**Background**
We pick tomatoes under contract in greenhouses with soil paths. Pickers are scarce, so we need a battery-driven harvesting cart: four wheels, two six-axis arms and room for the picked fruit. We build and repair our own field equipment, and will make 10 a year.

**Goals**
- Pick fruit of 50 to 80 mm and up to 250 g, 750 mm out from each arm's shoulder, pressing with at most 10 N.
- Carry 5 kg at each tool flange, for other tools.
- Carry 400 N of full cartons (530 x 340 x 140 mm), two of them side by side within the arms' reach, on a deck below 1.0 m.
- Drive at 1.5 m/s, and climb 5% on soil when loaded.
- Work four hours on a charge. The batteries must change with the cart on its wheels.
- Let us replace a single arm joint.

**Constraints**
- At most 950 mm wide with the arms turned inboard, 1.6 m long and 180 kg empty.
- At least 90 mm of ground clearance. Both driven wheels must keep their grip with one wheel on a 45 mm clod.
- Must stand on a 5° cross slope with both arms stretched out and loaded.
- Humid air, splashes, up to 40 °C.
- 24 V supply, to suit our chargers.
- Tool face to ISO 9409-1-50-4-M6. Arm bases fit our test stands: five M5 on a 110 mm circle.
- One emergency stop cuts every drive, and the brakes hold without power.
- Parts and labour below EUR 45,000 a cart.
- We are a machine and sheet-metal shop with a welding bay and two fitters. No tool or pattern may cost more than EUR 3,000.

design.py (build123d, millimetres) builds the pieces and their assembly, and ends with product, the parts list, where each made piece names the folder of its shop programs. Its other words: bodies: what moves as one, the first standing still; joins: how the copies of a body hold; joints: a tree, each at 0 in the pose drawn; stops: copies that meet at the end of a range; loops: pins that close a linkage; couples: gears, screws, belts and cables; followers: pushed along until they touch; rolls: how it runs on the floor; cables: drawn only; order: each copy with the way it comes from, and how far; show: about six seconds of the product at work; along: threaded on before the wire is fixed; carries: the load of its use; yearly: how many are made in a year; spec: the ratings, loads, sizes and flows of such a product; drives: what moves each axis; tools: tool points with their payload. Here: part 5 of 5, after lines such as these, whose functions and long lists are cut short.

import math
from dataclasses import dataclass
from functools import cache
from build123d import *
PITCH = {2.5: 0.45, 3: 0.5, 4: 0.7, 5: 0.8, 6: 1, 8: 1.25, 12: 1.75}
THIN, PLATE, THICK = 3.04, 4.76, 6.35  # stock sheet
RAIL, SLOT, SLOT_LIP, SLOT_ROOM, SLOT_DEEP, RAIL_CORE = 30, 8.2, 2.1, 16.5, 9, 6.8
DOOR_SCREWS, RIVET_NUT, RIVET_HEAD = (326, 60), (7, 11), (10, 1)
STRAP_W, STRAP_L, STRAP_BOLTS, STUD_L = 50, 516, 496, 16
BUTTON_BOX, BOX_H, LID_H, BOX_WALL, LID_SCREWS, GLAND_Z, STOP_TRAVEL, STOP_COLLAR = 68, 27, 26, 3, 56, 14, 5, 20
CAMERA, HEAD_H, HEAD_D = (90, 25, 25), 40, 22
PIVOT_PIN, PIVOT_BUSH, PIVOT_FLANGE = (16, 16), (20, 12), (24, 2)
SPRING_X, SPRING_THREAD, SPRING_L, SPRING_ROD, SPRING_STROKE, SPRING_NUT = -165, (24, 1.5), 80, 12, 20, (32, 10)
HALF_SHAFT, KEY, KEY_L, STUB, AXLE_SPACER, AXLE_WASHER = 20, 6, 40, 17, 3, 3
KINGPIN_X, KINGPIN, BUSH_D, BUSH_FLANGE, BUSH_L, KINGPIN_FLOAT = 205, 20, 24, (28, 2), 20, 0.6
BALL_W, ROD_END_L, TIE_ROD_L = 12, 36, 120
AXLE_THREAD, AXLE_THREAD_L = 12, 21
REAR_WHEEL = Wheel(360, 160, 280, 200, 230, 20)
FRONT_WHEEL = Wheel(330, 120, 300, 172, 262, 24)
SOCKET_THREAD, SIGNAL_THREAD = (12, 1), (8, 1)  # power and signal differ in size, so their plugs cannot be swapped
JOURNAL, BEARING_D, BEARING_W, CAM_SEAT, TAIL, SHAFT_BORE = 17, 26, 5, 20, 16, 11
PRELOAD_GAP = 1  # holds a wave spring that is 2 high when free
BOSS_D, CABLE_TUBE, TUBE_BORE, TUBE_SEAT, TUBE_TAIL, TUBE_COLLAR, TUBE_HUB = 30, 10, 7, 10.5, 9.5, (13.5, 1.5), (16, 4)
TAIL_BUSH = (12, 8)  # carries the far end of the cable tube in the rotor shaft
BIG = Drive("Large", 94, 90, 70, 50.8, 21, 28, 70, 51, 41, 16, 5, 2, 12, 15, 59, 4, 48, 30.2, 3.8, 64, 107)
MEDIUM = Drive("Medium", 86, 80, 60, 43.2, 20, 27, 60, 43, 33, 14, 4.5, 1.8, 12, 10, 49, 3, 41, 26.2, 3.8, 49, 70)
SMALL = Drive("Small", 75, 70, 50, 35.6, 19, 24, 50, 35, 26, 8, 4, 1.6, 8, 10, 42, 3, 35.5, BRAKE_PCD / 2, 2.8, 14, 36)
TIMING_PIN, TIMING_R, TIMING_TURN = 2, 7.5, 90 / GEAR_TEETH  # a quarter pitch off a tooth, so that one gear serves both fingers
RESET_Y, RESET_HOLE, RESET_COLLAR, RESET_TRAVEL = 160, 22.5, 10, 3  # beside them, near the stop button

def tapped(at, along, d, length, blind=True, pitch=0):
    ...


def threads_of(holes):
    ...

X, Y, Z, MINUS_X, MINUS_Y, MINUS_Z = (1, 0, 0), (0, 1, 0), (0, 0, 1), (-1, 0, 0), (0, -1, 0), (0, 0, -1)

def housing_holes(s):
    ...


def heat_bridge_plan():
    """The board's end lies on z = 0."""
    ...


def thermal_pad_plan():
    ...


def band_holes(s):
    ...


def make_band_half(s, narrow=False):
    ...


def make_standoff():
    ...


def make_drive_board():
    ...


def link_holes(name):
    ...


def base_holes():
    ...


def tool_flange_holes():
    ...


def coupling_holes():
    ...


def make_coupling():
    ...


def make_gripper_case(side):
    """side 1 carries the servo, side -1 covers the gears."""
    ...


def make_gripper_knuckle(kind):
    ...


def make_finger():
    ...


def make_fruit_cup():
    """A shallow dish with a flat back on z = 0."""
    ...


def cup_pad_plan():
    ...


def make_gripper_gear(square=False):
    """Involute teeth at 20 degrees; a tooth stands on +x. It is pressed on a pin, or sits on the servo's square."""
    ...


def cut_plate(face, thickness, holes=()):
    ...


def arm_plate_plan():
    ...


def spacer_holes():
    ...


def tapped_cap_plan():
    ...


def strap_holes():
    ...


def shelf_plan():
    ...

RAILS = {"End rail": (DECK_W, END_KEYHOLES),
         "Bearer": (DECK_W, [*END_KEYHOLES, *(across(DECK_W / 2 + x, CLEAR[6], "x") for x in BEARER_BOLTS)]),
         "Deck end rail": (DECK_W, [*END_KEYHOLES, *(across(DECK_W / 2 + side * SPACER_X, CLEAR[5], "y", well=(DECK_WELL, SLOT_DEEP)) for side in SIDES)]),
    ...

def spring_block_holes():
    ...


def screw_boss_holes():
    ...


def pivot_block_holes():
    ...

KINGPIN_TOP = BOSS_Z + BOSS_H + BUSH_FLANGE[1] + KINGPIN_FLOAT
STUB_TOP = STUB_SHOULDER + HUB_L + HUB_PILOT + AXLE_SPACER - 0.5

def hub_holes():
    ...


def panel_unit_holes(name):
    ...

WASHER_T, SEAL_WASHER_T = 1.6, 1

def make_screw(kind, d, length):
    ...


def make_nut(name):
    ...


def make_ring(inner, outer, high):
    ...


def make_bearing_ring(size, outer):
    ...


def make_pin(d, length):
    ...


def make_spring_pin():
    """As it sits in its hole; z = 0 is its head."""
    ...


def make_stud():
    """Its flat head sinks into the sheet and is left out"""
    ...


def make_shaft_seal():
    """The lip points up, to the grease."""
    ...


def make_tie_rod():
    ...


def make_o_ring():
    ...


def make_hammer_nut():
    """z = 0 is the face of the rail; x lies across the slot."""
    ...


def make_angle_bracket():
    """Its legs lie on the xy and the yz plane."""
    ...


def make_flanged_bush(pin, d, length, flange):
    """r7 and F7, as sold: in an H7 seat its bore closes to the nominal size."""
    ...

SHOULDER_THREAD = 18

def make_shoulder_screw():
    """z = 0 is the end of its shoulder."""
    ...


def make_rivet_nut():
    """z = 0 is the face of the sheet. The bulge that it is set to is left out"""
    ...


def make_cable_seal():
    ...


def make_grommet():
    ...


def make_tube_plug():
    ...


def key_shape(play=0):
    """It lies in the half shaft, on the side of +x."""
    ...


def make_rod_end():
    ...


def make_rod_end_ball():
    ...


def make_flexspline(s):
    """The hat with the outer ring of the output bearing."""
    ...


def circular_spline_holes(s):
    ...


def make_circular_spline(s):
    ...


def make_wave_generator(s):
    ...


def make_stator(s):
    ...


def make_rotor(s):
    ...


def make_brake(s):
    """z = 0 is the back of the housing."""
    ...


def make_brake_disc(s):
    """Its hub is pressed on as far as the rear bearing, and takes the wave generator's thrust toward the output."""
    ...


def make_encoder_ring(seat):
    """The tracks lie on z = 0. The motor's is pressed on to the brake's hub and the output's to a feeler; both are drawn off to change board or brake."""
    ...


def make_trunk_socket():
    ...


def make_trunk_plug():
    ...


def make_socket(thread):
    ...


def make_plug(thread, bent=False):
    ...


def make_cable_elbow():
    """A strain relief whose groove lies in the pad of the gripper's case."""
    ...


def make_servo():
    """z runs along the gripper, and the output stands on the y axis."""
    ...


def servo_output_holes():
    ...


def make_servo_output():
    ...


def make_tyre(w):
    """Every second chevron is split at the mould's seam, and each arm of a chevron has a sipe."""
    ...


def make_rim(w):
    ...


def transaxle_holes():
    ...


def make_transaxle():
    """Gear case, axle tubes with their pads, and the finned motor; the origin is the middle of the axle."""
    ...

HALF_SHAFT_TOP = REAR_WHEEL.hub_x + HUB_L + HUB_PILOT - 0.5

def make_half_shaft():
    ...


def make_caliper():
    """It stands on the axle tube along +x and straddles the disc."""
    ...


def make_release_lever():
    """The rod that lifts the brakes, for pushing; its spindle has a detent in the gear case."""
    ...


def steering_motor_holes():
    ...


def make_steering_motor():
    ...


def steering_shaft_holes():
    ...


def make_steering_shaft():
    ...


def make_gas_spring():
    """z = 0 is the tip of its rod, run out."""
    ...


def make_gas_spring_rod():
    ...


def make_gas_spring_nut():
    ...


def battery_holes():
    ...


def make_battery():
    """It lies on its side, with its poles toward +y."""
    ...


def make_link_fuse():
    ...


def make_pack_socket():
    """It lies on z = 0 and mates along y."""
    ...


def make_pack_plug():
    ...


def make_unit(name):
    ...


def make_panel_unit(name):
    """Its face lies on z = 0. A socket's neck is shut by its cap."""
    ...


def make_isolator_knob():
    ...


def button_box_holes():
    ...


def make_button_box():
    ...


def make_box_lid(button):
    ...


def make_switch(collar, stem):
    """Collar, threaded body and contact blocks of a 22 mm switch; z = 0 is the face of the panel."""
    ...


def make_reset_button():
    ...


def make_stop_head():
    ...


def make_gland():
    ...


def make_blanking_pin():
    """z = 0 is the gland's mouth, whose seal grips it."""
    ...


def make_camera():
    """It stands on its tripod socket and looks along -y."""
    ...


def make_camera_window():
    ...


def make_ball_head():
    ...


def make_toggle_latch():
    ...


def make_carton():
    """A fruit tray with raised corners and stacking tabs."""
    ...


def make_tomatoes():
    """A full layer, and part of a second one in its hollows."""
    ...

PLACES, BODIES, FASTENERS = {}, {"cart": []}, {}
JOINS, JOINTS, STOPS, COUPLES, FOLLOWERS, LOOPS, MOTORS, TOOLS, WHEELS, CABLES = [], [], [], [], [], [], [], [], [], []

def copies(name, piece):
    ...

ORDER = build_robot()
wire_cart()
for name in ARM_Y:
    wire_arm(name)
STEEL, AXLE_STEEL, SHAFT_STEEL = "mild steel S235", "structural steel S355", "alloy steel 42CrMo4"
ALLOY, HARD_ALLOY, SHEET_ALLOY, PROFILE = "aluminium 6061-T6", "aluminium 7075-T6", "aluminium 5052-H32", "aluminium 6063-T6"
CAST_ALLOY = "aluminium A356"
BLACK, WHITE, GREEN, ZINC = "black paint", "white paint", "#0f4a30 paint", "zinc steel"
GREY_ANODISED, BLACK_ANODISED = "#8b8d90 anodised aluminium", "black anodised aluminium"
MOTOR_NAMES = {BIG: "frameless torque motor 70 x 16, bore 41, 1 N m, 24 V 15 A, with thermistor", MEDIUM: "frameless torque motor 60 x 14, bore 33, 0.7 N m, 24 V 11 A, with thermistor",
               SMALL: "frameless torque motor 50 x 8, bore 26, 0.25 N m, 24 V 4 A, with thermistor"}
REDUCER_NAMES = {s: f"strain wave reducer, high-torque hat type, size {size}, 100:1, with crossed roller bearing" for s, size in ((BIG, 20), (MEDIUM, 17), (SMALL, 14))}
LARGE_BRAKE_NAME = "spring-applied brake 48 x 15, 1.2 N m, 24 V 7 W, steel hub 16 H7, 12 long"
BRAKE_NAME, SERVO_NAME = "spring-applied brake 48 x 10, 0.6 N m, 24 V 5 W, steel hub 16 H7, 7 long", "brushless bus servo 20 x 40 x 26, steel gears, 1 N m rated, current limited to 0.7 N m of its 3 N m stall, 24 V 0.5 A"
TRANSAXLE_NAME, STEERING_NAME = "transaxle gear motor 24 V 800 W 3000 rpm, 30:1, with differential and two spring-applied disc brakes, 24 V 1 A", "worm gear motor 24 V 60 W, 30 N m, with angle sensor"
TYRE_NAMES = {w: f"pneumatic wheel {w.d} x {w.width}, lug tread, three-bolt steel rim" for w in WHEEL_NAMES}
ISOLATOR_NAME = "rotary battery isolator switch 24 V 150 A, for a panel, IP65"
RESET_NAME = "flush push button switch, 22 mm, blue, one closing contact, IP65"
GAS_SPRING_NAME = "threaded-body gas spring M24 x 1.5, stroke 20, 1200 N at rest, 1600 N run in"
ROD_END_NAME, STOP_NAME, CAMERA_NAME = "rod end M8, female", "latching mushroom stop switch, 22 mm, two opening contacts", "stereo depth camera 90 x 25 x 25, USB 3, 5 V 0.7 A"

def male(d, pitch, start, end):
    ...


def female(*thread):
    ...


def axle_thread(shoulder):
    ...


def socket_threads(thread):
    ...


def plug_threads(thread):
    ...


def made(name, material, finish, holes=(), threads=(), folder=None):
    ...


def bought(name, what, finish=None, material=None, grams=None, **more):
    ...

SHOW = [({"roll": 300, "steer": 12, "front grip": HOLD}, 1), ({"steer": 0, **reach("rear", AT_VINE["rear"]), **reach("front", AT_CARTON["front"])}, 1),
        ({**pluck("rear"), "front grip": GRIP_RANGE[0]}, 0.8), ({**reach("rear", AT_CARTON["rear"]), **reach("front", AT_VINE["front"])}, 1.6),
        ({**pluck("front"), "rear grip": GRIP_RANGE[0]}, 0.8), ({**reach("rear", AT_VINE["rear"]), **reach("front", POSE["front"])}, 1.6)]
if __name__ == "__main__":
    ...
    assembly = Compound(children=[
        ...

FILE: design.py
        *copies("Wrist band", make_band_half(SMALL, narrow=True)),  # Wrist band
        *copies("Board standoff", make_standoff()),  # Board standoff
        *copies("Heat bridge", cut_plate(*heat_bridge_plan())),  # Heat bridge
        *copies("Thermal pad", cut_plate(*thermal_pad_plan())),  # Thermal pad
        *copies("Drive board", make_drive_board()),  # Drive board
        *copies("Gripper coupling", make_coupling()),  # Gripper coupling
        *copies("Gripper case", make_gripper_case(1)),  # Gripper case
        *copies("Gripper cover", make_gripper_case(-1)),  # Gripper cover
        *copies("Servo gear", make_gripper_gear(square=True)),  # Servo gear
        *copies("Gripper gear", make_gripper_gear()),  # Gripper gear
        *copies("Black outer knuckle", make_gripper_knuckle("outer")),  # Black outer knuckle
        *copies("Black inner knuckle", make_gripper_knuckle("inner")),  # Black inner knuckle
        *copies("Black finger", make_finger()),  # Black finger
        *copies("Silver outer knuckle", make_gripper_knuckle("outer")),  # Silver outer knuckle
        *copies("Silver inner knuckle", make_gripper_knuckle("inner")),  # Silver inner knuckle
        *copies("Silver finger", make_finger()),  # Silver finger
        *copies("Fruit cup", make_fruit_cup()),  # Fruit cup
        *copies("Cup pad", cut_plate(*cup_pad_plan())),  # Cup pad
        *copies("Large stator", make_stator(BIG)),  # Large stator
        *copies("Large rotor", make_rotor(BIG)),  # Large rotor
        *copies("Large flexspline", make_flexspline(BIG)),  # Large flexspline
        *copies("Large circular spline", make_circular_spline(BIG)),  # Large circular spline
        *copies("Large wave generator", make_wave_generator(BIG)),  # Large wave generator
        *copies("Medium stator", make_stator(MEDIUM)),  # Medium stator
        *copies("Medium rotor", make_rotor(MEDIUM)),  # Medium rotor
        *copies("Medium flexspline", make_flexspline(MEDIUM)),  # Medium flexspline
        *copies("Medium circular spline", make_circular_spline(MEDIUM)),  # Medium circular spline
        *copies("Medium wave generator", make_wave_generator(MEDIUM)),  # Medium wave generator
        *copies("Small stator", make_stator(SMALL)),  # Small stator
        *copies("Small rotor", make_rotor(SMALL)),  # Small rotor
        *copies("Small flexspline", make_flexspline(SMALL)),  # Small flexspline
        *copies("Small circular spline", make_circular_spline(SMALL)),  # Small circular spline
        *copies("Small wave generator", make_wave_generator(SMALL)),  # Small wave generator
        *copies("Rotor bearing outer", make_bearing_ring(6803, True)),  # Rotor bearing outer
        *copies("Rotor bearing inner", make_bearing_ring(6803, False)),  # Rotor bearing inner
        *copies("Wheel bearing outer", make_bearing_ring(6003, True)),  # Wheel bearing outer
        *copies("Wheel bearing inner", make_bearing_ring(6003, False)),  # Wheel bearing inner
        *copies("Large brake", make_brake(BIG)),  # Large brake
        *copies("Large brake disc", make_brake_disc(BIG)),  # Large brake disc
        *copies("Brake", make_brake(SMALL)),  # Brake
        *copies("Brake disc", make_brake_disc(SMALL)),  # Brake disc
        *copies("Motor encoder ring", make_encoder_ring(TAIL)),  # Motor encoder ring
        *copies("Output encoder ring", make_encoder_ring(TUBE_TAIL)),  # Output encoder ring
        *copies("Tail bush", make_ring(CABLE_TUBE + 0.03, TAIL_BUSH[0] + 0.03, TAIL_BUSH[1])),  # Tail bush
        *copies("Wave spring", make_ring(21.5, BEARING_D - 0.4, PRELOAD_GAP)),  # Wave spring
        *copies("Trunk socket", make_trunk_socket()),  # Trunk socket
        *copies("Trunk plug", make_trunk_plug()),  # Trunk plug
        *copies("O-ring", make_o_ring()),  # O-ring
        *copies("Shaft seal", make_shaft_seal()),  # Shaft seal
        *copies("Panel socket", make_socket(SOCKET_THREAD)),  # Panel socket
        *copies("Signal socket", make_socket(SIGNAL_THREAD)),  # Signal socket
        *copies("Tool socket", make_socket(SOCKET_THREAD)),  # Tool socket
        *copies("Elbow plug", make_plug(SOCKET_THREAD, bent=True)),  # Elbow plug
        *copies("Straight plug", make_plug(SOCKET_THREAD)),  # Straight plug
        *copies("Signal plug", make_plug(SIGNAL_THREAD)),  # Signal plug
        *copies("Cable elbow", make_cable_elbow()),  # Cable elbow
        *copies("Gripper servo", make_servo()),  # Gripper servo
        *copies("Servo output", make_servo_output()),  # Servo output
        *copies("Transaxle", make_transaxle()),  # Transaxle
        *copies("Half shaft", make_half_shaft()),  # Half shaft
        *copies("Brake caliper", make_caliper()),  # Brake caliper
        *copies("Release lever", make_release_lever()),  # Release lever
        *copies("Rear rim", make_rim(REAR_WHEEL)),  # Rear rim
        *copies("Rear tyre", make_tyre(REAR_WHEEL)),  # Rear tyre
        *copies("Front rim", make_rim(FRONT_WHEEL)),  # Front rim
        *copies("Front tyre", make_tyre(FRONT_WHEEL)),  # Front tyre
        *copies("Key", key_shape()),  # Key
        *copies("Steering motor", make_steering_motor()),  # Steering motor
        *copies("Steering shaft", make_steering_shaft()),  # Steering shaft
        *copies("Kingpin bush", make_flanged_bush(KINGPIN, BUSH_D, BUSH_L, BUSH_FLANGE)),  # Kingpin bush
        *copies("Pivot bush", make_flanged_bush(PIVOT_PIN[0], *PIVOT_BUSH, PIVOT_FLANGE)),  # Pivot bush
        *copies("Shoulder screw", make_shoulder_screw()),  # Shoulder screw
        *copies("Gas spring", make_gas_spring()),  # Gas spring
        *copies("Gas spring rod", make_gas_spring_rod()),  # Gas spring rod
        *copies("Gas spring nut", make_gas_spring_nut()),  # Gas spring nut
        *copies("Rod end", make_rod_end()),  # Rod end
        *copies("Rod end ball", make_rod_end_ball()),  # Rod end ball
        *copies("Tie rod", make_tie_rod()),  # Tie rod
        *copies("Battery", make_battery()),  # Battery
        *copies("Link fuse", make_link_fuse()),  # Link fuse
        *copies("Pack socket", make_pack_socket()),  # Pack socket
        *copies("Pack plug", make_pack_plug()),  # Pack plug
        *copies("Arm control box", make_unit("Arm control box")),  # Arm control box
        *copies("Computer", make_unit("Computer")),  # Computer
        *copies("Traction controller", make_unit("Traction controller")),  # Traction controller
        *copies("Steering driver", make_unit("Steering driver")),  # Steering driver
        *copies("Network switch", make_unit("Network switch")),  # Network switch
        *copies("Converter", make_unit("Converter")),  # Converter
        *copies("Safety relay", make_unit("Safety relay")),  # Safety relay
        *copies("Contactor", make_unit("Contactor")),  # Contactor
        *copies("Precharge unit", make_unit("Precharge unit")),  # Precharge unit
        *copies("Isolator", make_panel_unit("Isolator")),  # Isolator
        *copies("Fuse box", make_unit("Fuse box")),  # Fuse box
        *copies("Fuse block", make_unit("Fuse block")),  # Fuse block
        *copies("Charging socket", make_panel_unit("Charging socket")),  # Charging socket
        *copies("Data socket", make_panel_unit("Data socket")),  # Data socket
        *copies("Reset switch", make_switch(RESET_COLLAR, 22)),  # Reset switch
        *copies("Reset button", make_reset_button()),  # Reset button
        *copies("Isolator knob", make_isolator_knob()),  # Isolator knob
        *copies("Button box", make_button_box()),  # Button box
        *copies("Stop lid", make_box_lid(True)),  # Stop lid
        *copies("Junction lid", make_box_lid(False)),  # Junction lid
        *copies("Stop switch", make_switch(STOP_COLLAR, 18)),  # Stop switch
        *copies("Stop button", make_stop_head()),  # Stop button
        *copies("Stop switch ring", make_ring(22, 29, 6)),  # Stop switch ring
        *copies("Cable gland", make_gland()),  # Cable gland
        *copies("Blanking pin", make_blanking_pin()),  # Blanking pin
        *copies("Depth camera", make_camera()),  # Depth camera
        *copies("Camera window", make_camera_window()),  # Camera window
        *copies("Ball head", make_ball_head()),  # Ball head
        *copies("Toggle latch", make_toggle_latch()),  # Toggle latch
        *copies("Angle bracket", make_angle_bracket()),  # Angle bracket
        *copies("Hammer nut", make_hammer_nut()),  # Hammer nut
        *copies("Lock nut M6", make_nut("Lock nut M6")),  # Lock nut M6
        *copies("Lock nut M8", make_nut("Lock nut M8")),  # Lock nut M8
        *copies("Lock nut M12", make_nut("Lock nut M12")),  # Lock nut M12
        *copies("Thin nut M6", make_nut("Thin nut M6")),  # Thin nut M6
        *copies("Thin nut M8", make_nut("Thin nut M8")),  # Thin nut M8
        *copies("Washer M3", make_ring(3.2, 7, 0.5)),  # Washer M3
        *copies("Grommet", make_grommet()),  # Grommet
        *copies("Cable seal", make_cable_seal()),  # Cable seal
        *copies("Rivet nut", make_rivet_nut()),  # Rivet nut
        *copies("Clinch stud", make_stud()),  # Clinch stud
        *copies("Tube plug", make_tube_plug()),  # Tube plug
        *copies("Washer M6", make_ring(6.4, 12, WASHER_T)),  # Washer M6
        *copies("Sealing washer M6", make_ring(6.1, 11, SEAL_WASHER_T)),  # Sealing washer M6
        *copies("Large washer M6", make_ring(6.4, 18, WASHER_T)),  # Large washer M6
        *copies("Large washer M12", make_ring(13, 37, AXLE_WASHER)),  # Large washer M12
        *copies("Dowel 4x10", make_pin(4, 10)),  # Dowel 4x10
        *copies("Spring pin 4x16", make_spring_pin()),  # Spring pin 4x16
        *copies("Dowel 2x12", make_pin(TIMING_PIN, 12)),  # Dowel 2x12
        *copies("Dowel 6x12", make_pin(6, 12)),  # Dowel 6x12
        *copies("Pin 5x20", make_pin(5, 20)),  # Pin 5x20
        *copies("Pin 5x50", make_pin(5, 50)),  # Pin 5x50
        *copies("Carton", make_carton()),  # Carton
        *copies("Tomatoes", make_tomatoes()),  # Tomatoes
        *copies("Cap screw M8x16", make_screw("Cap", 8, 16)),  # Cap screw M8x16
        *copies("Button screw M6x16", make_screw("Button", 6, 16)),  # Button screw M6x16
        *copies("Cap screw M6x16", make_screw("Cap", 6, 16)),  # Cap screw M6x16
        *copies("Hexagon screw M8x30", make_screw("Hexagon", 8, 30)),  # Hexagon screw M8x30
        *copies("Button screw M6x10", make_screw("Button", 6, 10)),  # Button screw M6x10
        *copies("Tapping screw 2.9x16", make_screw("Tapping", 2.9, 16)),  # Tapping screw 2.9x16
        *copies("Button screw M6x12", make_screw("Button", 6, 12)),  # Button screw M6x12
        *copies("Button screw M4x6", make_screw("Button", 4, 6)),  # Button screw M4x6
        *copies("Button screw M8x20", make_screw("Button", 8, 20)),  # Button screw M8x20
        *copies("Cap screw M6x40", make_screw("Cap", 6, 40)),  # Cap screw M6x40
        *copies("Cap screw M6x30", make_screw("Cap", 6, 30)),  # Cap screw M6x30
        *copies("Button screw M6x14", make_screw("Button", 6, 14)),  # Button screw M6x14
        *copies("Tapping screw 2.9x13", make_screw("Tapping", 2.9, 13)),  # Tapping screw 2.9x13
        *copies("Tapping screw 2.9x9.5", make_screw("Tapping", 2.9, 9.5)),  # Tapping screw 2.9x9.5
        *copies("Cap screw M5x35", make_screw("Cap", 5, 35)),  # Cap screw M5x35
        *copies("Countersunk screw M6x25", make_screw("Countersunk", 6, 25)),  # Countersunk screw M6x25
        *copies("Hexagon screw M8x12", make_screw("Hexagon", 8, 12)),  # Hexagon screw M8x12
        *copies("Countersunk screw M4x16", make_screw("Countersunk", 4, 16)),  # Countersunk screw M4x16
        *copies("Countersunk screw M3x8", make_screw("Countersunk", 3, 8)),  # Countersunk screw M3x8
        *copies("Cap screw M2.5x20", make_screw("Cap", 2.5, 20)),  # Cap screw M2.5x20
        *copies("Cap screw M2.5x25", make_screw("Cap", 2.5, 25)),  # Cap screw M2.5x25
        *copies("Countersunk screw M3x16", make_screw("Countersunk", 3, 16)),  # Countersunk screw M3x16
        *copies("Button screw M4x12", make_screw("Button", 4, 12)),  # Button screw M4x12
        *copies("Button screw M5x12", make_screw("Button", 5, 12)),  # Button screw M5x12
        *copies("Cap screw M3x25", make_screw("Cap", 3, 25)),  # Cap screw M3x25
        *copies("Cap screw M3x20", make_screw("Cap", 3, 20)),  # Cap screw M3x20
        *copies("Cap screw M3x12", make_screw("Cap", 3, 12)),  # Cap screw M3x12
        *copies("Countersunk screw M6x16", make_screw("Countersunk", 6, 16)),  # Countersunk screw M6x16
        *copies("Cap screw M3x6", make_screw("Cap", 3, 6)),  # Cap screw M3x6
        *copies("Tapping screw 2.9x25", make_screw("Tapping", 2.9, 25)),  # Tapping screw 2.9x25
        *copies("Cap screw M5x20", make_screw("Cap", 5, 20)),  # Cap screw M5x20
    ])

product = {
    "name": "Tomato harvesting robot",
    "yearly": 10,
    "pieces": dict([
        made("Axle beam", STEEL, BLACK),
        made("Longeron", STEEL, BLACK),
        made("Post", STEEL, BLACK),
        made("Cross tube", STEEL, BLACK),
        made("Shelf tube", STEEL, BLACK),
        made("Rear outrigger", STEEL, BLACK),
        made("Front outrigger", STEEL, BLACK),
        made("Battery ledge", STEEL, BLACK),
        made("Battery guide", STEEL, BLACK),
        made("Screw boss", STEEL, BLACK, holes=screw_boss_holes()),
        made("Kingpin block", STEEL, BLACK),
        made("Cap plate", STEEL, BLACK),
        made("Tapped cap", STEEL, BLACK, holes=tapped_cap_plan()[2]),
        made("Axle hanger", STEEL, BLACK),
        made("Pivot block", STEEL, BLACK, holes=pivot_block_holes()),
        made("Spring block", STEEL, BLACK, holes=spring_block_holes()),
        made("Wear plate", STEEL, BLACK),
        made("Steering plate", STEEL, BLACK),
        made("Battery tray", SHEET_ALLOY, "aluminium"),
        made("Battery strap", STEEL, BLACK, holes=strap_holes()),
        made("Battery pad", "foam", "black rubber"),
        made("Strap pad", "foam", "black rubber"),
        made("Equipment tray", SHEET_ALLOY, "aluminium", holes=shelf_plan()[2]),
        made("Motor guard", STEEL, BLACK),
        made("Guard hoop", STEEL, BLACK),
        made("Pitman arm", AXLE_STEEL, BLACK),
        made("Steering arm", STEEL, ZINC),
        made("Kingpin", AXLE_STEEL, ZINC, threads=[axle_thread(KINGPIN_TOP)]),
        made("Stub axle", AXLE_STEEL, ZINC, threads=[axle_thread(STUB_TOP)]),
        made("Rear hub", STEEL, ZINC, holes=hub_holes()),
        made("Front hub", STEEL, ZINC, holes=hub_holes()),
        made("Bearing sleeve", STEEL, ZINC),
        made("Axle spacer", STEEL, ZINC),
        made("End rail", PROFILE, "aluminium"),
        made("Bearer", PROFILE, "aluminium"),
        made("Deck end rail", PROFILE, "aluminium"),
        made("Rim side rail", PROFILE, "aluminium", holes=RAILS["Rim side rail"][1]),
        made("Deck side rail", PROFILE, "aluminium", holes=RAILS["Deck side rail"][1]),
        made("Link rail", PROFILE, "aluminium"),
        made("Cross rail", PROFILE, "aluminium", holes=RAILS["Cross rail"][1]),
        made("Mast", PROFILE, "aluminium"),
        made("Stop rail", PROFILE, "aluminium"),
        made("Nose rail", PROFILE, "aluminium"),
        made("Pivot plate", SHEET_ALLOY, "aluminium"),
        made("Deck spacer", ALLOY, "aluminium", holes=spacer_holes()),
        made("Deck sheet", "acrylic", "#0b0c10 plastic"),
        made("Deck sleeve", ALLOY, "aluminium"),
        made("Arm plate", ALLOY, "aluminium", holes=arm_plate_plan()[2]),
        made("Crate stop", "PETG", "white plastic"),
        made("Red pad", "PETG", "#d2402c plastic"),
        made("Left tub half", "ABS", GREEN),
        made("Left skirt", "ABS", GREEN),
        made("Left rear mudguard", "ABS", GREEN),
        made("Left front mudguard", "ABS", GREEN),
        made("Right tub half", "ABS", GREEN),
        made("Right skirt", "ABS", GREEN),
        made("Right rear mudguard", "ABS", GREEN),
        made("Right front mudguard", "ABS", GREEN),
        made("Tub lug", "PA12", "black plastic"),
        made("Waist cleat", "PA12", "black plastic"),
        made("Long seam strip", "ABS", "black plastic"),
        made("Short seam strip", "ABS", "black plastic"),
        made("Nose seam strip", "ABS", "black plastic"),
        made("Service door", "ABS", GREEN),
        made("Battery door", "ABS", GREEN),
        made("Base flange", ALLOY, "aluminium"),
        made("Arm base", ALLOY, WHITE, holes=base_holes()),
        made("Shoulder", CAST_ALLOY, WHITE, holes=link_holes("Shoulder")),
        made("Upper arm", CAST_ALLOY, WHITE, holes=link_holes("Upper arm")),
        made("Elbow", CAST_ALLOY, WHITE, holes=link_holes("Elbow")),
        made("Forearm", CAST_ALLOY, WHITE, holes=link_holes("Forearm")),
        made("Wrist", CAST_ALLOY, WHITE, holes=link_holes("Wrist")),
        made("Tool flange", ALLOY, GREY_ANODISED, holes=tool_flange_holes()),
        made("Large neck", HARD_ALLOY, "aluminium"),
        made("Large housing", ALLOY, "aluminium", holes=housing_holes(BIG)),
        made("Large seal plate", ALLOY, "aluminium"),
        made("Large rotor shaft", SHAFT_STEEL, "steel"),
        made("Large output flange", HARD_ALLOY, "aluminium"),
        made("Large cable tube", "stainless steel 303", "stainless steel"),
        made("Large band", ALLOY, GREY_ANODISED, holes=band_holes(BIG)),
        made("Medium neck", HARD_ALLOY, "aluminium"),
        made("Medium housing", ALLOY, "aluminium", holes=housing_holes(MEDIUM)),
        made("Medium seal plate", ALLOY, "aluminium"),
        made("Medium rotor shaft", SHAFT_STEEL, "steel"),
        made("Medium output flange", HARD_ALLOY, "aluminium"),
        made("Medium cable tube", "stainless steel 303", "stainless steel"),
        made("Medium band", ALLOY, GREY_ANODISED, holes=band_holes(MEDIUM)),
        made("Small neck", HARD_ALLOY, "aluminium"),
        made("Small housing", ALLOY, "aluminium", holes=housing_holes(SMALL)),
        made("Small seal plate", ALLOY, "aluminium"),
        made("Small rotor shaft", SHAFT_STEEL, "steel"),
        made("Small output flange", HARD_ALLOY, "aluminium"),
        made("Small cable tube", "stainless steel 303", "stainless steel"),
        made("Small band", ALLOY, GREY_ANODISED, holes=band_holes(SMALL)),
        made("Wrist band", ALLOY, GREY_ANODISED, holes=band_holes(SMALL)),
        made("Board standoff", "brass C360", "brass"),
        made("Heat bridge", ALLOY, "aluminium"),
        made("Thermal pad", "silicone", "grey rubber"),  # filled gap pad, 6 W/m K, self-adhesive on one side
        made("Drive board", "FR4", "green"),
        made("Gripper coupling", ALLOY, BLACK_ANODISED, holes=coupling_holes()),
        made("Gripper case", "PA12", WHITE),
        made("Gripper cover", "PA12", WHITE),
        made("Servo gear", "brass C360", "brass"),
        made("Gripper gear", "brass C360", "brass"),
        made("Black outer knuckle", ALLOY, BLACK_ANODISED, folder="outer_knuckle"),
        made("Black inner knuckle", ALLOY, BLACK_ANODISED, folder="inner_knuckle"),
        made("Black finger", "PA12", "black plastic", folder="finger"),
        made("Silver outer knuckle", ALLOY, "aluminium", folder="outer_knuckle"),
        made("Silver inner knuckle", ALLOY, "aluminium", folder="inner_knuckle"),
        made("Silver finger", "PA12", "#b9bcc0 plastic", folder="finger"),
        made("Fruit cup", "PA12", "#9aa1a8 plastic"),
        made("Cup pad", "foam", "#9aa1a8 rubber"),
        bought("Large stator", MOTOR_NAMES[BIG], "copper", "laminated silicon steel", 270),
        bought("Large rotor", MOTOR_NAMES[BIG], "nickel", "steel", 100),
        bought("Large flexspline", REDUCER_NAMES[BIG], "steel", "steel", 410),
        bought("Large circular spline", REDUCER_NAMES[BIG], "steel", "steel", 330, threads=threads_of(circular_spline_holes(BIG))),
        bought("Large wave generator", REDUCER_NAMES[BIG], "steel", "steel", 70),
        bought("Medium stator", MOTOR_NAMES[MEDIUM], "copper", "laminated silicon steel", 178),
        bought("Medium rotor", MOTOR_NAMES[MEDIUM], "nickel", "steel", 68),
        bought("Medium flexspline", REDUCER_NAMES[MEDIUM], "steel", "steel", 340),
        bought("Medium circular spline", REDUCER_NAMES[MEDIUM], "steel", "steel", 270, threads=threads_of(circular_spline_holes(MEDIUM))),
        bought("Medium wave generator", REDUCER_NAMES[MEDIUM], "steel", "steel", 50),
        bought("Small stator", MOTOR_NAMES[SMALL], "copper", "laminated silicon steel", 80),
        bought("Small rotor", MOTOR_NAMES[SMALL], "nickel", "steel", 30),
        bought("Small flexspline", REDUCER_NAMES[SMALL], "steel", "steel", 230),
        bought("Small circular spline", REDUCER_NAMES[SMALL], "steel", "steel", 150, threads=threads_of(circular_spline_holes(SMALL))),
        bought("Small wave generator", REDUCER_NAMES[SMALL], "steel", "steel", 30),
        bought("Rotor bearing outer", "BEARING 6803"),
        bought("Rotor bearing inner", "BEARING 6803"),
        bought("Wheel bearing outer", "BEARING 6003"),
        bought("Wheel bearing inner", "BEARING 6003"),
        bought("Large brake", LARGE_BRAKE_NAME, "blackened steel", "steel", 130),
        bought("Large brake disc", LARGE_BRAKE_NAME, "steel", "steel", 24),
        bought("Brake", BRAKE_NAME, "blackened steel", "steel", 85),
        bought("Brake disc", BRAKE_NAME, "steel", "steel", 14),
        bought("Motor encoder ring", "nonius encoder disc 30 x 16 H7, 32 and 31 pole pairs of 1.28 mm, on a steel hub", "blackened steel", "steel", 8),
        bought("Output encoder ring", "nonius encoder disc 30 x 9.5 H7, 32 and 31 pole pairs of 1.28 mm, on a steel hub", "blackened steel", "steel", 9),
        bought("Tail bush", "PTFE-lined plain bush 10 x 12 x 8", "bronze", "steel", 2),
        bought("Wave spring", "wave spring washer for a 26 mm bearing, 2 high when free, 30 N at 1", "blackened steel", "spring steel", 0.4),
        bought("Trunk socket", "right-angle board socket XT30PW, keyed, 15 A, 30 A peak", "#e8c020 plastic", "PA6", 1.5),
        bought("Trunk plug", "cable plug XT30U, keyed, 15 A, 30 A peak", "#e8c020 plastic", "PA6", 1.5),
        bought("O-ring", "ORING 30x1.5"),
        bought("Shaft seal", "radial shaft seal 22 x 28 x 4, one lip, for grease", "black rubber", "rubber NBR", 1.5),
        bought("Panel socket", "circular panel socket M12, L-coded, 4 pins 16 A", "nickel", "brass", 14, threads=socket_threads(SOCKET_THREAD)),
        bought("Signal socket", "circular panel socket M8, 3 pins, for signals", "nickel", "brass", 7, threads=socket_threads(SIGNAL_THREAD)),
        bought("Tool socket", "circular panel socket M12, A-coded, 4 pins 4 A", "nickel", "brass", 14, threads=socket_threads(SOCKET_THREAD)),
        bought("Elbow plug", "circular elbow plug M12, A-coded, 4 pins 4 A", "black plastic", "PA6", 16, threads=plug_threads(SOCKET_THREAD)),
        bought("Straight plug", "circular straight plug M12, L-coded, 4 pins 16 A", "black plastic", "PA6", 16, threads=plug_threads(SOCKET_THREAD)),
        bought("Signal plug", "circular straight plug M8, 3 pins, for signals", "black plastic", "PA6", 8, threads=plug_threads(SIGNAL_THREAD)),
        bought("Cable elbow", "right-angle strain relief for an 8 mm hole", "black plastic", "PA6", 4),
        bought("Gripper servo", SERVO_NAME, BLACK_ANODISED, "aluminium", 56),
        bought("Servo output", SERVO_NAME, "steel", "steel", 4, threads=threads_of(servo_output_holes())),
        bought("Transaxle", TRANSAXLE_NAME, BLACK, "aluminium", 11500, threads=threads_of(transaxle_holes())),
        bought("Half shaft", TRANSAXLE_NAME, "steel", "steel", 1000, threads=[axle_thread(HALF_SHAFT_TOP)]),
        bought("Brake caliper", TRANSAXLE_NAME, "red paint", "aluminium", 260),
        bought("Release lever", TRANSAXLE_NAME, "brass", "steel", 18),
        bought("Rear rim", TYRE_NAMES[REAR_WHEEL], BLACK, "steel", 1500),
        bought("Rear tyre", TYRE_NAMES[REAR_WHEEL], "black rubber", "rubber", 2900),
        bought("Front rim", TYRE_NAMES[FRONT_WHEEL], BLACK, "steel", 1000),
        bought("Front tyre", TYRE_NAMES[FRONT_WHEEL], "black rubber", "rubber", 1900),
        bought("Key", "parallel key DIN 6885 A 6 x 6 x 40", "steel", "steel", 11),
        bought("Steering motor", STEERING_NAME, BLACK, "aluminium", 2100, threads=threads_of(steering_motor_holes())),
        bought("Steering shaft", STEERING_NAME, "steel", "steel", 230, threads=threads_of(steering_shaft_holes())),
        bought("Kingpin bush", "flanged sintered bush 20 x 24 x 20", "bronze", "sintered bronze", 22),
        bought("Pivot bush", "flanged sintered bush 16 x 20 x 12", "bronze", "sintered bronze", 11),
        bought("Shoulder screw", "shoulder screw ISO 7379, 16 x 16, M12", "blackened steel", "steel", 75, threads=[male(AXLE_THREAD, PITCH[AXLE_THREAD], 0, -SHOULDER_THREAD)]),
        bought("Gas spring", GAS_SPRING_NAME, "blackened steel", "steel", 190, threads=[male(*SPRING_THREAD, SPRING_STROKE + 2, SPRING_STROKE + SPRING_L)]),
        bought("Gas spring rod", GAS_SPRING_NAME, "chrome", "steel", 35),
        bought("Gas spring nut", "thin hexagon lock nut M24 x 1.5, 32 across flats", ZINC, "steel", 34, threads=[female(*SPRING_THREAD, 0, SPRING_NUT[1])]),
        bought("Rod end", ROD_END_NAME, ZINC, "steel", 33, threads=threads_of([tapped((ROD_END_L, 0, 0), MINUS_X, 8, 16)])),
        bought("Rod end ball", ROD_END_NAME, "steel", "steel", 10),
        bought("Tie rod", "ROD M8x120"),
        bought("Battery", "sealed lead-acid traction battery 12 V 45 Ah, 224 x 120 x 175, AGM, works on its side", "black plastic", "ABS", 14000, threads=threads_of(battery_holes())),
        bought("Link fuse", "bolt-down fuse 150 A 32 V, 50.8 between its holes", "black plastic", "copper", 12),
        bought("Pack socket", "two-pole battery socket, keyed, 120 A, for 16 mm2", "red plastic", "PC", 70),
        bought("Pack plug", "two-pole battery plug, keyed, 120 A, for 16 mm2", "red plastic", "PC", 70),
        bought("Arm control box", "arm control box 24 V DC, 15 A, 20 A peak, separate 12 V 5 W logic supply, soft-start output switch, brake chopper, Ethernet, two stop inputs, covered terminals", "aluminium", "aluminium", 1600),
        bought("Computer", "fanless vision computer 12 V 60 W, USB 3, Ethernet, CAN, IP54", BLACK, "aluminium", 1400),
        bought("Traction controller", "brushless traction controller 24 V 50 A, 100 A peak in the motor, separate 12 V 3 W logic supply, low-voltage cut-off, CAN, brake outputs, two safe-stop inputs, IP65", "aluminium", "aluminium", 600),
        bought("Steering driver", "DC motor driver 24 V 10 A, separate 12 V 2 W logic supply, CAN, angle input, two safe-stop inputs, IP65", "aluminium", "aluminium", 120),
        bought("Network switch", "Ethernet switch, 5 ports, 12 V 3 W, IP54", "dark grey paint", "aluminium", 150),
        bought("Converter", "DC converter 24 V to 12 V 10 A, fused, potted", "aluminium", "aluminium", 200),
        bought("Safety relay", "safety relay, two channels, monitored reset and feedback inputs, 12 V, in an IP54 case", "yellow plastic", "ABS", 180),
        bought("Contactor", "sealed DC contactor 24 V 150 A with a mirror contact, 12 V coil, covered studs", "black plastic", "ABS", 400),
        bought("Precharge unit", "precharge unit 24 V, 10 ohm 50 W, with a relay that closes at 90%, potted", "aluminium", "aluminium", 90),
        bought("Isolator", ISOLATOR_NAME, "black plastic", "ABS", 160, threads=threads_of(panel_unit_holes("Isolator"))),
        bought("Fuse box", "covered fuse box with a 100 A main fuse, a 10 A blade fuse and a return stud", "black plastic", "ABS", 100),
        bought("Fuse block", "covered fuse block, two feeds, return bar, fuses of 50, 20, 20, 10 and 10 A", "black plastic", "ABS", 190),
        bought("Charging socket", "three-pole charging socket with a spring cap, 24 V 8 A, IP65", "black plastic", "ABS", 40, threads=threads_of(panel_unit_holes("Charging socket"))),
        bought("Data socket", "RJ45 panel socket with a spring cap, IP65", "black plastic", "ABS", 40, threads=threads_of(panel_unit_holes("Data socket"))),
        bought("Reset switch", RESET_NAME, "black plastic", "PA6", 28, threads=[male(22, 1.5, -13, -0.5)]),
        bought("Reset button", RESET_NAME, "#1c5fc0 plastic", "PA6", 3),
        bought("Isolator knob", ISOLATOR_NAME, "red plastic", "PA6", 14),
        bought("Button box", "base of a button enclosure 68 x 68, IP65", "#d9dad6 plastic", "ABS", 38, threads=threads_of(button_box_holes())),
        bought("Stop lid", "lid of a button enclosure 68 x 68, one 22 mm hole", "#f2c81e plastic", "ABS", 34),
        bought("Junction lid", "blank lid of a button enclosure 68 x 68", "dark grey plastic", "ABS", 35),
        bought("Stop switch", STOP_NAME, "#f2c81e plastic", "PA6", 42, threads=[male(22, 1.5, -13, -0.5)]),
        bought("Stop button", STOP_NAME, "#d8262c plastic", "PA6", 14),
        bought("Stop switch ring", "fixing ring M22 x 1.5", "grey plastic", "PA6", 4, threads=[female(22, 1.5, 0, 6)]),
        bought("Cable gland", "GLAND M16", "#d9dad6 plastic"),
        bought("Blanking pin", "blanking pin 7 mm for a cable gland M16", "red plastic", "PA6", 1),
        bought("Depth camera", CAMERA_NAME, "aluminium", "aluminium", 68, threads=[female(6.35, 1.27, 0, 7)]),
        bought("Camera window", CAMERA_NAME, "black plastic", "glass", 4),

        bought("Ball head", "mini ball head, 1/4-20 stud, M6 foot", BLACK, "aluminium", 36, threads=[male(6, 1, 0, -8), male(6.35, 1.27, HEAD_H, HEAD_H + 5)]),
        bought("Toggle latch", "toggle latch 70 x 20", "stainless steel", "stainless steel 304", 25),
        bought("Angle bracket", "angle bracket 28 x 28 for profile 30, die-cast", "aluminium", "aluminium", 20),
        bought("Hammer nut", "drop-in T-slot nut M6 for an 8 mm slot", ZINC, "steel", 3, threads=[female(6, 1, -SLOT_LIP - 4.2, -0.5)]),
        bought("Lock nut M6", "ISO7040 M6"),
        bought("Lock nut M8", "ISO7040 M8"),
        bought("Lock nut M12", "ISO7040 M12"),
        bought("Thin nut M6", "ISO4035 M6"),
        bought("Thin nut M8", "ISO4035 M8"),
        bought("Washer M3", "ISO7089 M3"),
        bought("Grommet", "open cable grommet, 36 mm hole, 5 mm sheet", "black rubber", "rubber EPDM", 5),
        bought("Cable seal", "split cable entry seal, IP65, 36 mm hole, ways of 8, 6 and 4 mm, with a blank", "black rubber", "rubber EPDM", 14),
        bought("Rivet nut", "rivet nut M5 for plastic sheet, flat head", "aluminium", "aluminium", 1, threads=[female(5, PITCH[5], RIVET_HEAD[1], -RIVET_NUT[1])]),
        bought("Clinch stud", "self-clinching stud M6 x 16, flush head", ZINC, "steel", 3.5, threads=[male(6, PITCH[6], THIN + 1, STUD_L)]),
        bought("Tube plug", "ribbed end plug for tube 16 x 2", "black plastic", "LDPE", 1),
        bought("Washer M6", "ISO7089 M6"),
        bought("Sealing washer M6", "self-centring bonded sealing washer M6, 11 x 1, nitrile lip", ZINC, "steel", 0.5),
        bought("Large washer M6", "large washer ISO 7093 M6, 18 x 1.6", ZINC, "steel", 3),
        bought("Large washer M12", "large washer ISO 7093 M12, 37 x 3", ZINC, "steel", 22),
        bought("Dowel 4x10", "ISO2338 4x10"),
        bought("Spring pin 4x16", "slotted spring pin ISO 8752 4 x 16, heavy duty, 11.24 kN", "blackened steel", "spring steel", 0.93),
        bought("Dowel 2x12", "ISO2338 2x12"),
        bought("Dowel 6x12", "ISO2338 6x12"),
        bought("Pin 5x20", "ISO2338 5x20"),
        bought("Pin 5x50", "ISO2338 5x50"),
        bought("Carton", "corrugated fruit tray 530 x 340 x 140", "#efece6 paint", "card", 450, prop=True),
        bought("Tomatoes", "picked tomatoes", "#dc3a28 plastic", "fruit", 5000, prop=True),
        *FASTENERS.items()]),
    "bodies": BODIES,
    "joins": JOINS,
    "joints": JOINTS,
    "stops": STOPS,
    "loops": LOOPS,
    "couples": COUPLES,
    "followers": FOLLOWERS,
    "drives": MOTORS,
    "tools": TOOLS,
    "rolls": {"along": [0, 1, 0], "wheels": WHEELS},
    # Rails. 24 V battery: two 12 V 45 Ah blocks in series by a 150 A link fuse, the pack's plug, 100 A main fuse, isolator, on 16 mm2; the return goes by the fuse box's stud to the fuse block's bar.
    #   The charging socket hangs on the fuse box by its 10 A fuse, ahead of the isolator. The charger stays on the wall: there is no mains on board.
    #   24 V drives: through two contactors in series and the fuse block to the power stages of the traction controller (50 A), the steering driver (10 A) and two arm control boxes (20 A each).
    #   12 V, 10 A: from the converter, on its own 10 A fuse ahead of the contactors, to computer (5 A), network switch and safety relay (0.5 A), contactor coils (1.2 A),
    #   and the logic of both drivers and both arm control boxes (1.3 A, a 4 mm cable each): 8 A in all.
    #   5 V: from the computer's USB ports to the three depth cameras (0.7 A each). 5 V and 3.3 V: made on each drive board.
    # Cart. Transaxle motor and its Hall sensors: traction controller, 12 mm cable. Its two spring-applied calipers: the controller's brake outputs, 1 A and a 4 mm cable each.
    #   Steering motor and its angle sensor: steering driver, 7 mm cable. Both drivers are on the computer's CAN; the arm control boxes and the operator's laptop (data socket, 5 mm cable)
    #   are on Ethernet through the switch.
    # Arms. An 8 mm power cable (M12, two 16 A pins a pole) and a 6 mm signal cable (M8) run from each box to the base's sockets. The trunk (24 V, RS-485) goes from board to board
    #   through the cable tubes. It carries 15 A, and 20 A for a move, on 1.5 mm2 and XT30 plugs (30 A peak). It takes the drives' power, not their phase currents: shoulder at rated torque
    #   and full speed 15 A; the whole arm holding 5 kg at full reach 6 A. The box slows a move that would pass 20 A. Beyond the elbow the three small drives and the gripper take 13 A at
    #   the very most, on 0.75 mm2 PTFE (24 A at 200 C), which the 20 A fuse guards. The last length leaves the last board by its tool output, behind a resettable fuse that holds 1.1 A and
    #   trips at 2.2 A, and ends at the tool socket, which feeds the gripper's bus servo (0.5 A).
    #   Each drive board runs its motor (15, 11 or 4 A, 25 A peak; 3 x 1 mm2, or 0.35 for the small ones, and the thermistor's pair, soldered) and its brake (0.3 A to lift, then half the
    #   voltage to hold, plugged), and carries the sensors of both encoder discs. It loses 2.7 W at 15 A, and cuts the current back at 80 C on the bridge or 120 C in the winding.
    #   It writes the joint's count of turns to its FRAM as it moves; the brake holds the joint while it is off, and the zero is taught once against the dowelled flange. Nothing has a fan.
    # Stop. Both contacts of the button go through the junction box to the safety relay (5 mm cable). It drops both contactors, and opens the stop inputs of the traction controller,
    #   the steering driver and the arm control boxes; without power all brakes close. It resets only if both mirror contacts are closed, the button is pulled, and the reset button
    #   (4 mm cable) is pressed and let go. The first contactor then closes, and the precharge unit fills the drivers' capacitors (10 mF) with 2.4 A at most. Only their bleeders (20 mA) load it,
    #   since the logic is on 12 V and each box keeps its arm switched off: the bus passes 90% of the battery's voltage in 0.25 s, the second contactor closes, and the boxes ramp their arms up.
    "cables": CABLES,
    "order": ORDER,
    "show": [{"move": move, "seconds": seconds} for move, seconds in SHOW],
    "carries": [{"on": ["Deck sheet-1"], "newtons": 400}],  # four full cartons
    "spec": {"grams": 145000, "volts": 24, "mates": [["Tool flange-1", "PCD 50"], ["Base flange-1", "PCD 110"]]},
}
